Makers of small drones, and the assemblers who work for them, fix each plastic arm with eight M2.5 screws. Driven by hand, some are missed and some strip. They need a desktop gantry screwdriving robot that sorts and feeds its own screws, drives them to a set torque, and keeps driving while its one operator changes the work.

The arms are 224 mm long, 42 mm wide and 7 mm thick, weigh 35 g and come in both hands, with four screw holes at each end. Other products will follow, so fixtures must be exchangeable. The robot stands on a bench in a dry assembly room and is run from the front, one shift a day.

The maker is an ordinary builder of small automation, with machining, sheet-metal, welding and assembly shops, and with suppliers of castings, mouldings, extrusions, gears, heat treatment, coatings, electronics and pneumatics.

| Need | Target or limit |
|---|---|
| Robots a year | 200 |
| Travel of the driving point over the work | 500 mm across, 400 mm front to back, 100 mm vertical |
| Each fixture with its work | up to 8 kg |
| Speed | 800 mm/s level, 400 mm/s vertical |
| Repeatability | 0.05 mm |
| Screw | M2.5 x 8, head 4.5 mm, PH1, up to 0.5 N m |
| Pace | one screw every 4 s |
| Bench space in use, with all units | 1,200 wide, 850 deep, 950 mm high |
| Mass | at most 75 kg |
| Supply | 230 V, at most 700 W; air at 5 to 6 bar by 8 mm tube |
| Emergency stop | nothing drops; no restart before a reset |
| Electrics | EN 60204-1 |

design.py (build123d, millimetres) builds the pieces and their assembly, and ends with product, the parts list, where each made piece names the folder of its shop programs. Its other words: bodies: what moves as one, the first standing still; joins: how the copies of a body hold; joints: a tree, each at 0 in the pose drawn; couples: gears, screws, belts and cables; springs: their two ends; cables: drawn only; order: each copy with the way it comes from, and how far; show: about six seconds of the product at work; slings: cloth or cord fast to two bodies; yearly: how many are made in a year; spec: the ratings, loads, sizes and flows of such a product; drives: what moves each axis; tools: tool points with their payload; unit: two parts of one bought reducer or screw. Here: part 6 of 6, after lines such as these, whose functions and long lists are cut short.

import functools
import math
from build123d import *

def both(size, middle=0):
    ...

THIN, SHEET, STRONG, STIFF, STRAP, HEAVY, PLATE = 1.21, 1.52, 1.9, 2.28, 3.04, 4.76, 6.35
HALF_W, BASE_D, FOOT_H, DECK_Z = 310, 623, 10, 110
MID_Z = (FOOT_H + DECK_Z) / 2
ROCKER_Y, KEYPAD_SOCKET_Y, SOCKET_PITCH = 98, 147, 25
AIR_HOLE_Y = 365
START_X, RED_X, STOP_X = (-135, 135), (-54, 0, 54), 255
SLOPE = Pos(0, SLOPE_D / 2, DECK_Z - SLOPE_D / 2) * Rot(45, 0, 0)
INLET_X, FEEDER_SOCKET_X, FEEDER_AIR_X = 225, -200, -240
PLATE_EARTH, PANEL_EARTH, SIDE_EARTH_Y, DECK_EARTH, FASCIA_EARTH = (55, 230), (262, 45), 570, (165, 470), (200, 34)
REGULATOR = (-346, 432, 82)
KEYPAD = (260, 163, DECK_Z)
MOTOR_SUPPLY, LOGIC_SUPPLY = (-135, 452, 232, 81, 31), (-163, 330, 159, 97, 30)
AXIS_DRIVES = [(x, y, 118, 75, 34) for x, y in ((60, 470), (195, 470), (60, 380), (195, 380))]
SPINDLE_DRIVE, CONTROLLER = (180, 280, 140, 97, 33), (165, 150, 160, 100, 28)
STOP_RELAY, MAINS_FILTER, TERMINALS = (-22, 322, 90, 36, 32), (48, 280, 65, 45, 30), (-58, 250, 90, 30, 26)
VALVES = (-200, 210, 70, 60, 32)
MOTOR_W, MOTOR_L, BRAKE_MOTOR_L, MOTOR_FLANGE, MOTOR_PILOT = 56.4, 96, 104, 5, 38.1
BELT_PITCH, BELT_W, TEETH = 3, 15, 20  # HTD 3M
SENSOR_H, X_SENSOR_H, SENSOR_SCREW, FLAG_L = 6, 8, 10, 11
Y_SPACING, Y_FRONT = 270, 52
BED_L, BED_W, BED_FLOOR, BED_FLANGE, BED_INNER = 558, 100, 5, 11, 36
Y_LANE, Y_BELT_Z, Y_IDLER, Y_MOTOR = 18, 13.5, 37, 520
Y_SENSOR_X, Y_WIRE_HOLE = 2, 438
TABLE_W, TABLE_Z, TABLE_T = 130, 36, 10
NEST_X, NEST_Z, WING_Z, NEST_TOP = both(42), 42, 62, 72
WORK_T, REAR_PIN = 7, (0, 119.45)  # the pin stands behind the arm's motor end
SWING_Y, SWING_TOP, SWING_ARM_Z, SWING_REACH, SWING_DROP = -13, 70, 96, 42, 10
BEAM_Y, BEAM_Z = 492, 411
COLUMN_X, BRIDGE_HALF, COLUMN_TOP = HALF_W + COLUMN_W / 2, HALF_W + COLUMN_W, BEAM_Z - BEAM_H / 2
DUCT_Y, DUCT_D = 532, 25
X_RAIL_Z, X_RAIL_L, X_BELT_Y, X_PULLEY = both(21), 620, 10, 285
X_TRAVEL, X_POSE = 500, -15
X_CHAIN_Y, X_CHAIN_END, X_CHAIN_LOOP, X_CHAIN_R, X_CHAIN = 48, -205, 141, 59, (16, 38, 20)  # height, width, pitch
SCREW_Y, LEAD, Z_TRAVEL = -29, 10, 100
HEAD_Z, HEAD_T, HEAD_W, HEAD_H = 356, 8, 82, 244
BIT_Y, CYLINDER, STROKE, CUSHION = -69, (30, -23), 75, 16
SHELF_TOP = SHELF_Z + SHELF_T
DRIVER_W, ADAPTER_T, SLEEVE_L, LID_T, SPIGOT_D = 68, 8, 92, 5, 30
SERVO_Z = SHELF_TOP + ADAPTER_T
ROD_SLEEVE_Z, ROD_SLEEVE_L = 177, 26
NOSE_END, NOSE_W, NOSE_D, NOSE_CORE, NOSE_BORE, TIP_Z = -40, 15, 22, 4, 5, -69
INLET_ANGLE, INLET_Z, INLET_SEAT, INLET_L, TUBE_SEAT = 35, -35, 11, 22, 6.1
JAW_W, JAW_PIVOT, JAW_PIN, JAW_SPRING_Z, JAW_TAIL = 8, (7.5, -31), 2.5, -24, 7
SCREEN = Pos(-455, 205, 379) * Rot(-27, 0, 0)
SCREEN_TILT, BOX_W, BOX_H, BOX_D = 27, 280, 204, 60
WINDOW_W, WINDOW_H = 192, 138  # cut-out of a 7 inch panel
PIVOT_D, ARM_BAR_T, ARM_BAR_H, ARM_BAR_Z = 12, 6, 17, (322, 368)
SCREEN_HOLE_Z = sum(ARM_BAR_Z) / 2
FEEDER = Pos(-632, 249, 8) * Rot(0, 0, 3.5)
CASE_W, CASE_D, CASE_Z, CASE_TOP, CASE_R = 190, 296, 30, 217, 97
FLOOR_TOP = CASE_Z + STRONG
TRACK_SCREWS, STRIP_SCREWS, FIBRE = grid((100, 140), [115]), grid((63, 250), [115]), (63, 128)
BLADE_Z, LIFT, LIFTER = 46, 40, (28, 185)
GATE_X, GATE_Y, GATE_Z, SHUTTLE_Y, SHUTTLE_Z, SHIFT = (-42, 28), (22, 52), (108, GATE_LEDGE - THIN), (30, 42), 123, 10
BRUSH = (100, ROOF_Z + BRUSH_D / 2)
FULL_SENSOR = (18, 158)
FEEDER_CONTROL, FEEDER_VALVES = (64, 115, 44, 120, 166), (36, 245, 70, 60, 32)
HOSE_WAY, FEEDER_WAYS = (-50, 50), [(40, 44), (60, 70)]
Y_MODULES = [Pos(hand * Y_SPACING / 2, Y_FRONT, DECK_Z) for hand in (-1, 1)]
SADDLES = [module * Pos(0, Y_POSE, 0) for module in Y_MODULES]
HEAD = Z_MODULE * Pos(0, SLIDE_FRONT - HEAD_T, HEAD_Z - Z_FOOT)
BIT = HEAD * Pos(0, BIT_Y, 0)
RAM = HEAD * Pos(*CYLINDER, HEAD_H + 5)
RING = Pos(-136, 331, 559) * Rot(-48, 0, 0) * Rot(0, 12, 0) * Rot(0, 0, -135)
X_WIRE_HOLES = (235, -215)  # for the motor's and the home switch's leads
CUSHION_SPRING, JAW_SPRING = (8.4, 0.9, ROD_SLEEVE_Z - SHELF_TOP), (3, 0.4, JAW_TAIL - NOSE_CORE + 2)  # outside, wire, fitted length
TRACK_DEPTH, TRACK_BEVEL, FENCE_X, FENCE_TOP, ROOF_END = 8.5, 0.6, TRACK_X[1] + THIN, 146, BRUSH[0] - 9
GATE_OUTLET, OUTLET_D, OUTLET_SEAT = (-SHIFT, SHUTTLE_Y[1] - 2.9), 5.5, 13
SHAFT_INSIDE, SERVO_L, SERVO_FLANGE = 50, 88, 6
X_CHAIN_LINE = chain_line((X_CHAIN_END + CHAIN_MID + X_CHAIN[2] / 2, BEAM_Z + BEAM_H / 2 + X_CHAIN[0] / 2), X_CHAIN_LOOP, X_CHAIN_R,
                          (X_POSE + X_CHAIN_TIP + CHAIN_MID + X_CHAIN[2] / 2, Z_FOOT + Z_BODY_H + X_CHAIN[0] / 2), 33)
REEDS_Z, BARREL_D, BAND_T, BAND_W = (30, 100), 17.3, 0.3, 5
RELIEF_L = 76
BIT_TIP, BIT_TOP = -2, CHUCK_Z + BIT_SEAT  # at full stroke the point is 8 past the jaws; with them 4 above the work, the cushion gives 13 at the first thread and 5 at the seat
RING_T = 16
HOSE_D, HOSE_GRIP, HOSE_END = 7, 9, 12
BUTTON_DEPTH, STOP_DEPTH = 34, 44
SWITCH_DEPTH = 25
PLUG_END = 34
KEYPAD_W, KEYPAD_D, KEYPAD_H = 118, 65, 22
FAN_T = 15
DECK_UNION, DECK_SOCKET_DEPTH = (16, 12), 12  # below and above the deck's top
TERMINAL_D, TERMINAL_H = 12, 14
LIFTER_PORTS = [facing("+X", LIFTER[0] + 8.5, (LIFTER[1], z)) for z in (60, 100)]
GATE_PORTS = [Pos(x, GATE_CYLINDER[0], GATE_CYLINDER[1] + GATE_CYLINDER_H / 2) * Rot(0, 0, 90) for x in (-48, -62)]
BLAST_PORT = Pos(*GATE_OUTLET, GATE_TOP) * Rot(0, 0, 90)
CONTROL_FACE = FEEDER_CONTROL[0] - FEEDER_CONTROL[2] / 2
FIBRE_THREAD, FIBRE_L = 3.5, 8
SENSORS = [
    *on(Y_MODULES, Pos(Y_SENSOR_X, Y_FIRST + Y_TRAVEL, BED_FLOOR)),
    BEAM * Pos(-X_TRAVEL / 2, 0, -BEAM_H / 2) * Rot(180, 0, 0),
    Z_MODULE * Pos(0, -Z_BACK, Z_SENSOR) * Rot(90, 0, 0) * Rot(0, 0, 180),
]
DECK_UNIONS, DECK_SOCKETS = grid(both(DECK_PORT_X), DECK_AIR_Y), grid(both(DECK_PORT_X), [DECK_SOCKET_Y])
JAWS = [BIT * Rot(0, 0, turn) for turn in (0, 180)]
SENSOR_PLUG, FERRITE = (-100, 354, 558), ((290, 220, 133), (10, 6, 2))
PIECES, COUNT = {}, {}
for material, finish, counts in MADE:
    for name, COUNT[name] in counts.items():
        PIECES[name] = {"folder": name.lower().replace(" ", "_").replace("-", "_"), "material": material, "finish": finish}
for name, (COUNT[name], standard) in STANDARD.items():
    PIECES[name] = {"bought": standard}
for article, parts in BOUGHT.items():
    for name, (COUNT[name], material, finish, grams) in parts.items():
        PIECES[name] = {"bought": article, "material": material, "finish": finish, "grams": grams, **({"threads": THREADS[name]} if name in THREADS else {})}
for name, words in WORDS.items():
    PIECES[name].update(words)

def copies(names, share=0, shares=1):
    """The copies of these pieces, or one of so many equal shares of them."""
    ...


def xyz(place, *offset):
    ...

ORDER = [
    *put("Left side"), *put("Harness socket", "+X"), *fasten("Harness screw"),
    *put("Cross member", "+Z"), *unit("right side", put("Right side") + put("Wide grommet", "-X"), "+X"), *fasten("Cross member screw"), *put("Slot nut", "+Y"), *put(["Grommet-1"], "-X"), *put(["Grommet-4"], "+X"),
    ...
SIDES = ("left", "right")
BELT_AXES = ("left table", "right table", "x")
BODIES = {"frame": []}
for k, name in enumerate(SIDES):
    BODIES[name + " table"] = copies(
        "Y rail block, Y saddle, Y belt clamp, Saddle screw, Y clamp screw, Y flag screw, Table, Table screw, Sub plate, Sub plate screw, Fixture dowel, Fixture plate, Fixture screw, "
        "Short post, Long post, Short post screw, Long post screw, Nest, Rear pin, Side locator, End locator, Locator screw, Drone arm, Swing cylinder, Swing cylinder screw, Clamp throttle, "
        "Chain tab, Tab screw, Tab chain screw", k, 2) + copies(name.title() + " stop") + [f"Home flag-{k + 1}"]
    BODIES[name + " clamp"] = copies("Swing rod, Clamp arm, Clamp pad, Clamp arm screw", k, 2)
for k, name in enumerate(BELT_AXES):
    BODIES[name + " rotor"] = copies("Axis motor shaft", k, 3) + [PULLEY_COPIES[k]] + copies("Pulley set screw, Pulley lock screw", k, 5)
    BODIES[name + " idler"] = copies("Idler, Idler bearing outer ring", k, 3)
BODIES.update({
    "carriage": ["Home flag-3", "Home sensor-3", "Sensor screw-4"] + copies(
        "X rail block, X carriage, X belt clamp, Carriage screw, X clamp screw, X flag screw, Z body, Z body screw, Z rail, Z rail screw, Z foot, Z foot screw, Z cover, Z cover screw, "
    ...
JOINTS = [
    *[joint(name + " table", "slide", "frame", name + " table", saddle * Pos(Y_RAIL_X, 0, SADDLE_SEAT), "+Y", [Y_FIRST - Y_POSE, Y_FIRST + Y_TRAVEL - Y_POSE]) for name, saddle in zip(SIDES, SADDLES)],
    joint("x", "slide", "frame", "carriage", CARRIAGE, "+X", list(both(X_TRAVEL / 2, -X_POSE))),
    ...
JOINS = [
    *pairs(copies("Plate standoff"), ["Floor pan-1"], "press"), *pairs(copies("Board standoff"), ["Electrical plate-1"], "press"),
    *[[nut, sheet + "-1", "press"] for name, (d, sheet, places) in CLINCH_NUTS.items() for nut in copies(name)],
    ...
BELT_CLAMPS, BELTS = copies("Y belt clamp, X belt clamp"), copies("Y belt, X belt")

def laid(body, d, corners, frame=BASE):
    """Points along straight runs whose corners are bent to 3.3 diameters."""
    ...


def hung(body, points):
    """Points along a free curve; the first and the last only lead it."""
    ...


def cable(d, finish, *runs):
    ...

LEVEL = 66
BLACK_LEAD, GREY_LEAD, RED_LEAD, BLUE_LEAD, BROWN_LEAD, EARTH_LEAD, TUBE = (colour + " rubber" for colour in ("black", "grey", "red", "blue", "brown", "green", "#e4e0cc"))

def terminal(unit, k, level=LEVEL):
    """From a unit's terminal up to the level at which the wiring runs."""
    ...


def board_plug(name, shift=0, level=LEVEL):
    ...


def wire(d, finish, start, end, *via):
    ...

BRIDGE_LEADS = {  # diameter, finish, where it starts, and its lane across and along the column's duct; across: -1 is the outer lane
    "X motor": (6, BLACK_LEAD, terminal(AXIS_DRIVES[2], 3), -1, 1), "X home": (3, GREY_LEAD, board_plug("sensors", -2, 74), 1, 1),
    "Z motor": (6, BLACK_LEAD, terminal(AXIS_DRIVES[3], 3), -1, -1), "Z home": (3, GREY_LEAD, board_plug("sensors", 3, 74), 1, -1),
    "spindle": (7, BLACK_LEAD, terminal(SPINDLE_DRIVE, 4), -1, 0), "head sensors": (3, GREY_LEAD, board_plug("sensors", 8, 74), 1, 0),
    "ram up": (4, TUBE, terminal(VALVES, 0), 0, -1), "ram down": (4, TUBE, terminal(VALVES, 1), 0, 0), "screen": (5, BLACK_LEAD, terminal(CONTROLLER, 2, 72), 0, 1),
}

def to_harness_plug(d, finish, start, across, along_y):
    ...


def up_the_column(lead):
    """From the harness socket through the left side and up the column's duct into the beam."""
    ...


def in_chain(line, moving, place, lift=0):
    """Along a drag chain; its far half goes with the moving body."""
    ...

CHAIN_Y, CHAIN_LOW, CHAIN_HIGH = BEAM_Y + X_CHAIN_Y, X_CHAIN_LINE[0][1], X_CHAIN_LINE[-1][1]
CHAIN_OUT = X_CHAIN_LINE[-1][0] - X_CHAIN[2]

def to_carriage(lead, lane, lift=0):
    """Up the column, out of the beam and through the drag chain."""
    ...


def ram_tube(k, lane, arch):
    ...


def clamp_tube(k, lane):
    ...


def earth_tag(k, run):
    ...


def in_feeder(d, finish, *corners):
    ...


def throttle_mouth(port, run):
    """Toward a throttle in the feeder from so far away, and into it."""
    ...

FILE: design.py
def from_feeder(d, way, inside, shift):
    """Out of the feeder's back and up behind the screen, tied in one bundle."""
    return laid("frame", d, [*inside, (way[0], CASE_D + 26, way[1])], FEEDER) + hung("frame", [
        xyz(FEEDER, way[0], CASE_D, way[1]), xyz(FEEDER, way[0] + 10, CASE_D + 75, way[1] + 45), (-570, 660 + shift, 215), (-440, 680 + shift, 298), (-380, 680 + shift, 298)])


Y_MOTOR_FACE = Y_FRONT + Y_MOTOR - MOTOR_W / 2
INLET_BACK, SWITCH_BACK = BASE_D + STRONG - 24, HALF_W - SWITCH_DEPTH
GLAND_TOP = SERVO_Z + SLEEVE_L + LID_T + RELIEF_L
CONTROL_REAR = FEEDER_CONTROL[1] + FEEDER_CONTROL[3] / 2
FEEDER_PORTS = [(FEEDER_VALVES[0] - 24 + 12 * k, FEEDER_VALVES[1] - 24, FLOOR_TOP + TERMINAL_H) for k in range(5)]

# Supplies
#   230 V, fuse T6.3 A, in double-insulated wire: inlet, two-pole switch, filter, both supplies; earth goes to screws of their own in electrical plate, rear panel, both sides, deck and fascia
#   48 V 10.5 A from the motor supply, through the stop relay and the fused terminal strip: four axis drivers (7 A peak in the motor, fuse T5 A) and the spindle driver (20 A, fuse T10 A)
#   24 V 6.5 A from the logic supply, always on: controller, interface board's inputs, stop relay, fan; screen and keypad from the controller
#   24 V through the stop relay: the whole feeder, and the interface board's outputs for valves and Z brake
# Stop circuit
#   both contacts of the stop button go to the stop relay, which stays off until the button is released and Reset is pressed; its signal contact tells the controller, which brakes the axes and the spindle and clears its outputs; the 48 V goes 0.3 s later
#   a stop shuts the Z brake and lets the ram's valve spring back to raise the bit; the fourth valve vents the clamps' pressure zone and the feeder, so these stay where they are
# Loads and inputs
#   table motors with encoders: axis drivers 1 and 2, 6 mm cables in the base
#   X motor with encoder: axis driver 3, 6 mm cable up the left column and along the beam
#   Z motor with encoder and brake: axis driver 4 and the board's brake output, 6 mm cable through the drag chain
#   spindle motor with encoder: spindle driver, 7 mm cable through the drag chain
#   four home switches, two reed switches, ring sensor, five buttons: inputs of the interface board, 3 mm leads
#   ram and clamp valves, the air for clamps and feeder, and the call for a screw: outputs of the interface board
#   reset button's second contact: stop relay; the two fixture sockets on the deck: inputs of the controller
#   all leads and tubes of the bridge and the screen pass the harness connector at the left column's foot
#   the feeder's control unit switches its valves, vibrator and brush, and reads its fibre sensor
CABLES = [
    # mains
    *[wire(3.2, finish, [(INLET_X + u, INLET_BACK, MID_Z), (INLET_X + u, 560, MID_Z)], [(SWITCH_BACK, ROCKER_Y + u / 2, MID_Z - 10), (262 - u / 2, ROCKER_Y + u / 2, MID_Z - 10)], (262 - u / 2, 520, MID_Z - 10))
      for u, finish in ((-7, BROWN_LEAD), (7, BLUE_LEAD))],
    *[wire(3.2, finish, [(SWITCH_BACK, ROCKER_Y + 7 * k - 3.5, MID_Z + 10), (255, ROCKER_Y + 7 * k - 3.5, MID_Z + 10)], terminal(MAINS_FILTER, k)) for k, finish in enumerate((BROWN_LEAD, BLUE_LEAD))],
    *[wire(3.2, finish, terminal(MAINS_FILTER, 3 + k), terminal(supply, k)) for supply in (MOTOR_SUPPLY, LOGIC_SUPPLY) for k, finish in enumerate((BROWN_LEAD, BLUE_LEAD))],
    wire(2.5, EARTH_LEAD, [(INLET_X, INLET_BACK, MID_Z + 8), (INLET_X, 560, MID_Z + 8)], earth_tag(0, 10), (PLATE_EARTH[0], PLATE_EARTH[1] - 25, MID_Z + 8)),
    wire(2.5, EARTH_LEAD, [(INLET_X + 3, INLET_BACK, MID_Z + 10), (INLET_X + 3, 582, MID_Z + 10)], earth_tag(4, 10), (PANEL_EARTH[0], 582, MID_Z + 10)),
    wire(2.5, EARTH_LEAD, earth_tag(4, 26), earth_tag(1, 16), (246, 598, 86)),
    wire(2.5, EARTH_LEAD, earth_tag(1, 20), earth_tag(2, 20), (215, 530, 86), (-215, 530, 86)),
    wire(2.5, EARTH_LEAD, earth_tag(1, 24), earth_tag(3, 25), (230, 535, 77), (215, 480, 77)),
    wire(2.5, EARTH_LEAD, earth_tag(0, 14), earth_tag(5, 10), (PLATE_EARTH[0], PLATE_EARTH[1] - 29, 60), (FASCIA_EARTH[0], FASCIA_EARTH[1] + 25, 60)),
    # 48 V
    wire(3, RED_LEAD, terminal(MOTOR_SUPPLY, 20), terminal(STOP_RELAY, 0)), wire(3, RED_LEAD, terminal(STOP_RELAY, 1), terminal(TERMINALS, 0)),
    wire(3, BLACK_LEAD, terminal(MOTOR_SUPPLY, 19), terminal(TERMINALS, 1)),
    *[wire(5, RED_LEAD, terminal(TERMINALS, 2 + k, 70), terminal(drive, 0, 70)) for k, drive in enumerate([*AXIS_DRIVES, SPINDLE_DRIVE])],
    # 24 V and signals
    wire(4, RED_LEAD, terminal(LOGIC_SUPPLY, 14), terminal(CONTROLLER, 0)), wire(4, RED_LEAD, terminal(LOGIC_SUPPLY, 12), terminal(STOP_RELAY, 3)),
    wire(4, RED_LEAD, terminal(LOGIC_SUPPLY, 13), terminal(STOP_RELAY, 4)), wire(3, RED_LEAD, terminal(STOP_RELAY, 5), board_plug("supply", 4)), wire(4, RED_LEAD, terminal(LOGIC_SUPPLY, 10), board_plug("supply", -2)),
    wire(3, GREY_LEAD, terminal(STOP_RELAY, 8, 72), terminal(CONTROLLER, 8, 72)),
    wire(3, RED_LEAD, [xyz(SLOPE, RED_X[0] + 4, 0, -BUTTON_DEPTH), xyz(SLOPE, RED_X[0] + 4, 0, -BUTTON_DEPTH - 14)], terminal(STOP_RELAY, 7, 72)),
    *[wire(1.6, finish, terminal(LOGIC_SUPPLY, 8 + k), [(-28, BASE_D - FAN_T, MID_Z + 12 + 3 * k), (-28, 560, MID_Z + 12 + 3 * k)]) for k, finish in enumerate((RED_LEAD, BLACK_LEAD))],
    wire(6, BLACK_LEAD, terminal(STOP_RELAY, 6), [(FEEDER_SOCKET_X, BASE_D - 10, MID_Z), (FEEDER_SOCKET_X, 560, MID_Z)]),
    *[wire(4, GREY_LEAD, terminal(CONTROLLER, 3 + k, 76), terminal(drive, 9, 76)) for k, drive in enumerate([*AXIS_DRIVES, SPINDLE_DRIVE])],
    wire(6, GREY_LEAD, terminal(CONTROLLER, 1), board_plug("controller")), wire(5, GREY_LEAD, board_plug("valves"), terminal(VALVES, 6)),
    wire(3, RED_LEAD, board_plug("outputs", -2.5), terminal(AXIS_DRIVES[3], 6)),
    wire(3, GREY_LEAD, board_plug("outputs", 2.5), [(FEEDER_SOCKET_X, BASE_D - 10, MID_Z), (FEEDER_SOCKET_X, 560, MID_Z)], (FEEDER_SOCKET_X, 500, LEVEL)),
    *[wire(3, GREY_LEAD, [xyz(SLOPE, x, 0, -BUTTON_DEPTH), xyz(SLOPE, x, 0, -BUTTON_DEPTH - 14)], board_plug("buttons", 5 * k - 10, 58)) for k, x in enumerate(sorted(START_X + RED_X))],
    wire(4, RED_LEAD, [xyz(SLOPE, STOP_X, 0, -STOP_DEPTH), xyz(SLOPE, STOP_X, 0, -STOP_DEPTH - 14)], terminal(STOP_RELAY, 2, 72), (225, 88, 72)),
    wire(5, GREY_LEAD, [(HALF_W - 9, KEYPAD_SOCKET_Y, MID_Z), (255, KEYPAD_SOCKET_Y, MID_Z)], terminal(CONTROLLER, 10)),
    cable(5, BLACK_LEAD, hung("frame", [(255, 170, 122), (262, KEYPAD[1] + KEYPAD_D / 2, 122), (276, 211, 130), FERRITE[0], (304, 228, 135), (320, 230, 118), (321, 216, 76), (320, KEYPAD_SOCKET_Y + PLUG_END, MID_Z), (320, 150, MID_Z)])),
    # tables
    *[wire(6, BLACK_LEAD, terminal(AXIS_DRIVES[k], 3, 72), [(hand * Y_SPACING / 2 + Y_LANE, Y_MOTOR_FACE, 72), (hand * Y_SPACING / 2 + Y_LANE, 490, 72)]) for k, hand in enumerate((-1, 1))],
    *[wire(3, GREY_LEAD, [xyz(SENSORS[k], 0, -SENSOR_SCREW - 9, 3), xyz(Y_MODULES[k], Y_SENSOR_X, Y_WIRE_HOLE, BED_FLOOR + 3), xyz(Y_MODULES[k], Y_SENSOR_X, Y_WIRE_HOLE, -32)],
           board_plug("sensors", 5 * k - 12, 78)) for k in (0, 1)],
    *[wire(4, BLACK_LEAD, terminal(VALVES, 2 + k), [(x, y, DECK_Z - DECK_UNION[0]), (x, y, LEVEL)], (math.copysign(225, x), 535, LEVEL)) for k, (x, y) in enumerate(DECK_UNIONS)],
    *[clamp_tube(k, lane) for k in (0, 1) for lane in (-4, 4)],
    *[wire(3, GREY_LEAD, terminal(CONTROLLER, 11 + k, 80), [(x, y, DECK_Z - DECK_SOCKET_DEPTH), (x, y, 80)], (math.copysign(225, x), 530, 80)) for k, (x, y) in enumerate(DECK_SOCKETS)],
    # bridge
    *[to_harness_plug(*lead) for lead in BRIDGE_LEADS.values()],
    cable(6, BLACK_LEAD, laid("frame", 6, [*up_the_column("X motor"), (X_WIRE_HOLES[0], DUCT_Y - 2, BEAM_Z), (X_WIRE_HOLES[0], 600, BEAM_Z), (X_PULLEY - MOTOR_W / 2, 600, BEAM_Z)])),
    cable(3, GREY_LEAD, laid("frame", 3, [*up_the_column("X home"), (X_WIRE_HOLES[1], DUCT_Y, 400), (X_WIRE_HOLES[1], DUCT_Y, 362), (-X_TRAVEL / 2, DUCT_Y, 365), xyz(SENSORS[2], 0, -SENSOR_SCREW - 9, 4)])),
    cable(6, BLACK_LEAD, to_carriage("Z motor", -6),
          laid("carriage", 6, [(CHAIN_OUT, CHAIN_Y - 6, CHAIN_HIGH), (-54, CHAIN_Y - 6, CHAIN_HIGH), (-52, 500, 510), (X_POSE - MOTOR_W / 2 - 3, 482, 475)])),
    cable(3, GREY_LEAD, to_carriage("Z home", 5, 2.5),
          laid("carriage", 3, [(CHAIN_OUT, CHAIN_Y + 5, CHAIN_HIGH - 2.5), (-48, CHAIN_Y + 5, CHAIN_HIGH - 2.5), (-48, 515, 530), (-48, 451, 530), (X_POSE - 5, 451, 530), (X_POSE, 439, 519.5), xyz(SENSORS[3], 0, -SENSOR_SCREW - 9, 3)])),
    # head
    cable(7, BLACK_LEAD, to_carriage("spindle", -13),
          hung("carriage", [(0, CHAIN_Y - 13, CHAIN_HIGH), (CHAIN_OUT, CHAIN_Y - 13, CHAIN_HIGH), (-56, 526, 551), (-67, 500, 551), (-76, 452, 554), (-96, 418, 580), (-94, 405, 612)]),
          hung("driver", [(-96, 418, 580), (-84, 390, 650), (-62, 366, 679), (-38, 340, 688), (-19, 318, 677), (X_POSE, 312, 660)]),
          laid("driver", 7, [(0, 0, GLAND_TOP), (0, 0, SERVO_Z + SERVO_L)], BIT)),
    ram_tube(0, 10, [(-84, 425, 610), (-74, 392, 672), (-50, 368, 700), (-20, 345, 712), (10, 334, 708), (30, 338, 686)]),
    ram_tube(1, 10, [(-90, 420, 612), (-68, 385, 678), (-38, 350, 704), (-4, 328, 714)]),
    cable(3, GREY_LEAD, to_carriage("head sensors", 5, -2.5),
          hung("carriage", [(0, CHAIN_Y, CHAIN_HIGH), (-56, CHAIN_Y - 10, CHAIN_HIGH + 3), (-62, 470, 558), (-90, 400, 575)]),
          hung("head", [(-62, 470, 558), (-94, 385, 588), (-100, 355, 578), SENSOR_PLUG, (-101, 353, 539), (-112, 352, 531), (-127, 354, 546), (-110, 362, 574), (-91, 364, 558), (-102, 360, 535), (-122, 354, 540), xyz(RING, -6, 6, RING_T / 2), xyz(RING)])),
    *[cable(1.4, GREY_LEAD, hung("head", [xyz(RAM, u, 12, z), xyz(RAM, u, 13, z - 9), xyz(RAM, u - 4, 16, min(z - 22, 30)), (-10, 392 + u, 606), (-50, 398 + u, 604), (-80, 392 + u, 596), (u - 100, 355, 578), SENSOR_PLUG]))
      for z in REEDS_Z for u in both(0.7)],
    # screen
    cable(5, BLACK_LEAD, laid("frame", 5, [
        *up_the_column("screen")[:-1], (-COLUMN_X + 2, DUCT_Y + 6, SCREEN_HOLE_Z), (-385, DUCT_Y + 6, SCREEN_HOLE_Z), (-385, 505, 335)]),
        laid("screen arm", 5, [(-383, 462, ARM_BAR_Z[0]), (-447, 334, ARM_BAR_Z[0])]),
        hung("screen", [(-460, 330, ARM_BAR_Z[0]), (-482, 300, ARM_BAR_Z[0]), (-480, 272, 285), (-452, 232, 247), (-445, 205, 243), (-449, 188, 256), xyz(SCREEN, 5, 38, -BOX_H / 2), xyz(SCREEN, 5, 28, -WINDOW_H / 2), xyz(SCREEN, 5, 20, 0)])),
    # air and screws
    cable(8, BLACK_LEAD, laid("frame", 8, [(REGULATOR[0], REGULATOR[1] - 20, MID_Z + 1), (REGULATOR[0], AIR_HOLE_Y, MID_Z + 1), (-255, AIR_HOLE_Y, MID_Z), (-255, 290, MID_Z), (-215, 275, 38), (-215, VALVES[1] + VALVES[3] / 2, 38)])),
    wire(4, BLACK_LEAD, *[[(x, VALVES[1] + VALVES[3] / 2, 28), (x, 262, 28)] for x in (-174, -202)]),
    wire(6, BLACK_LEAD, [(-185, VALVES[1] + VALVES[3] / 2, 38), (-185, 262, 45), (-200, 290, 72)], [(FEEDER_AIR_X, BASE_D - 14, MID_Z), (FEEDER_AIR_X, 575, MID_Z)]),
    cable(HOSE_D, "clear", from_feeder(HOSE_D, HOSE_WAY, [(*GATE_OUTLET, GATE_Z[0] + OUTLET_SEAT - INLET_L), (*GATE_OUTLET, 74), (HOSE_WAY[0], 55, HOSE_WAY[1])], 0),
          hung("frame", [(-440, 680, 298), (-345, 630, 380), (-280, 578, 440), (X_CHAIN_END - 25, CHAIN_Y + 17, CHAIN_LOW), (X_CHAIN_END, CHAIN_Y + 14, CHAIN_LOW)]),
          in_chain(X_CHAIN_LINE, "carriage", Pos(0, CHAIN_Y + 14, 0)),
          hung("carriage", [(0, CHAIN_Y + 14, CHAIN_HIGH), (CHAIN_OUT, CHAIN_Y + 14, CHAIN_HIGH), (-62, 520, 551), (-72, 455, 556), (-97, 390, 579)]),
          hung("head", [(-72, 455, 556), (-102, 380, 584), xyz(RING, 0, 0, 26), xyz(RING, 0, 0, HOSE_END), xyz(RING)])),
    *[cable(6, BLACK_LEAD, from_feeder(6, way, inside, shift), hung("frame", [(-440, 680 + shift, 298), (-376, 690 + shift, 240), (-372, 712 + shift, 110), (-345, 715 + shift, MID_Z), (x - 35, 715 + shift, MID_Z), (x, BASE_D + end, MID_Z), (x, BASE_D - 20, MID_Z)]))
      for way, inside, shift, x, end in ((FEEDER_WAYS[0], [(FEEDER_WAYS[0][0], FEEDER_VALVES[1] + FEEDER_VALVES[3] / 2, FEEDER_WAYS[0][1])], 7, FEEDER_AIR_X, 17), (FEEDER_WAYS[1], [(FEEDER_WAYS[1][0], CONTROL_REAR, FEEDER_WAYS[1][1])], 14, FEEDER_SOCKET_X, 38))],
    # inside the feeder
    in_feeder(4, GREY_LEAD, (76, CONTROL_REAR, 80), (70, FEEDER_PORTS[0][1], 80), (70, *FEEDER_PORTS[0][1:])),
    in_feeder(3, GREY_LEAD, (CONTROL_FACE, 124, 70), (24, 124, 70)),
    *[in_feeder(1.6, finish, (CONTROL_FACE, 135 + u, 190), (-75 - u, 135 + u, 190), (-75 - u, 105, 188), (-75 - u, BRUSH[0], BRUSH[1] + 14)) for u, finish in ((-1, RED_LEAD), (1, BLACK_LEAD))],
    in_feeder(3, GREY_LEAD, (CONTROL_FACE, 64, 188), (30, 64, 188), (30, 64, FULL_SENSOR[1] + 15)),
    in_feeder(2.2, BLACK_LEAD, (FENCE_X + FIBRE_L, *FIBRE), (33, *FIBRE), (33, FIBRE[0], FULL_SENSOR[1] - 15)),
    in_feeder(4, GREY_LEAD, (55, FEEDER_CONTROL[1] - FEEDER_CONTROL[3] / 2, 80), (50, 17, 80), (10, 16, 80)),
    *[in_feeder(4, BLACK_LEAD, FEEDER_PORTS[k], *throttle_mouth(port, 16)) for k, port in zip((3, 2), LIFTER_PORTS)],
    *[in_feeder(4, TUBE, FEEDER_PORTS[k], (*FEEDER_PORTS[k][:2], 186), (8, 205, 186), (8, 90, 186), (*throttle_mouth(port, 14)[0][:2], 186), *throttle_mouth(port, 14))
      for k, port in zip((0, 1, 4), (BLAST_PORT, *GATE_PORTS))],
]

CLAMPED = SWING_DROP / 2 + 1.5  # with the pads squeezed
WORKING_Z = HEAD_Z + TIP_Z - (DECK_Z + TABLE_Z + TABLE_T + NEST_TOP + WORK_T) - 4  # the jaws stop 4 above the work, so the screw is in its hole before it leaves them
DRIVING = {"stroke": STROKE, "cushion": 5, "rear jaw": 2, "front jaw": 2}

product = {
    "name": "Desktop gantry screwdriving robot",
    "yearly": 200,
    "pieces": PIECES,
    "bodies": BODIES,
    "joins": JOINS,
    "joints": JOINTS,
    "couples": [
        *[{"follows": name + " rotor", "drive": name, "ratio": 360 / (BELT_PITCH * TEETH), "between": [BELT_CLAMPS[k], f"Pulley-{k + 1}"], "belt": BELTS[k]} for k, name in enumerate(BELT_AXES)],
        *[{"follows": name + " idler", "drive": name + " rotor", "between": [f"Idler-{k + 1}", f"Pulley-{k + 1}"], "belt": BELTS[k]} for k, name in enumerate(BELT_AXES)],
        {"follows": "ball screw", "drive": "z", "ratio": 360 / LEAD, "between": ["Ball screw-1", "Ball nut-1"], "unit": True},
        {"follows": "z rotor", "drive": "ball screw", "between": ["Pulley-4", "Plain pulley-1"], "belt": "Z belt-1"},
    ],
    "drives": [
        *[{"joint": name, "by": copies("Axis motor, Axis motor shaft", k, 3), "rated": 100, "peak": 190, "speed": 800} for k, name in enumerate(BELT_AXES)],
        {"joint": "z", "by": copies("Z motor, Z motor shaft"), "rated": 230, "peak": 600, "speed": 400, "brake": True},
        {"joint": "stroke", "by": copies("Ram cylinder, Ram rod"), "rated": 86, "peak": 121, "speed": 300},
        {"joint": "spindle", "by": copies("Spindle motor, Spindle shaft"), "rated": 0.64, "peak": 1.9, "speed": 18000},
        # a swing clamp's one piston powers both of its moves, one after the other, through the cam inside it
        *[{"joint": f"{name} clamp.{move}", "with": f"{name} clamp.{other}", "by": copies("Swing cylinder, Swing rod", k, 2), **rating} for k, name in enumerate(SIDES)
          for move, other, rating in (("turn", "slide", {"rated": 0.5, "peak": 0.6, "speed": 300}), ("slide", "turn", {"rated": 118, "peak": 141, "speed": 50}))],
        {"joint": "lifter", "by": copies("Lifter cylinder, Lifter rods"), "rated": 65, "peak": 94, "speed": 100},
        {"joint": "shuttle", "by": copies("Gate cylinder, Gate rod"), "rated": 42, "peak": 68, "speed": 100},
        {"joint": "brush", "by": copies("Brush motor, Brush shaft"), "rated": 0.2, "peak": 0.5, "speed": 360},
    ],
    "tools": [{"on": "Bit-1", "at": xyz(BIT, 0, 0, BIT_TIP), "payload_kg": 0.01}, *[{"on": f"Table-{k + 1}", "at": xyz(saddle, 0, 0, TABLE_Z + TABLE_T), "payload_kg": 8} for k, saddle in enumerate(SADDLES)]],
    "springs": [
        {"copy": "Cushion spring-1", "from": ["driver", xyz(HEAD, *CYLINDER, SHELF_TOP)], "to": ["ram", xyz(HEAD, *CYLINDER, ROD_SLEEVE_Z)]},
        *[{"copy": f"Jaw spring-{k + 1}", "from": ["head", xyz(JAWS[k], 0, NOSE_CORE, JAW_SPRING_Z)], "to": [name, xyz(JAWS[k], 0, NOSE_CORE + JAW_SPRING[2], JAW_SPRING_Z)]}
          for k, name in enumerate(("rear jaw", "front jaw"))],
    ],
    "slings": [["X drag chain-1", "frame", "carriage"], ["Y drag chain-1", "frame", "left table"], ["Y drag chain-2", "frame", "right table"]],
    "cables": CABLES,
    "order": ORDER,
    "show": [
        {"move": {"left clamp.turn": 90, "right clamp.turn": 90, "shuttle": SHIFT, "lifter": LIFT}, "seconds": 0.4},
        {"move": {"left clamp.slide": CLAMPED, "right clamp.slide": CLAMPED}, "seconds": 0.2},
        {"move": {"left table": 160, "right table": -100, "x": -73, "shuttle": 0, "lifter": 0}, "seconds": 1.1},
        {"move": {"z": WORKING_Z}, "seconds": 0.5},
        {"move": {**DRIVING, "spindle": 1440, "brush": 360}, "seconds": 1},
        {"move": {**dict.fromkeys(DRIVING, 0), "z": 0}, "seconds": 0.6},
        {"move": {"left table": -100, "right table": 175, "x": 205}, "seconds": 1.2},
        {"move": {"z": WORKING_Z}, "seconds": 0.4},
        {"move": {**DRIVING, "spindle": 2880, "brush": 720}, "seconds": 1},
    ],
    "spec": {"grams": 65000, "volts": 230, "watts": 700},
}
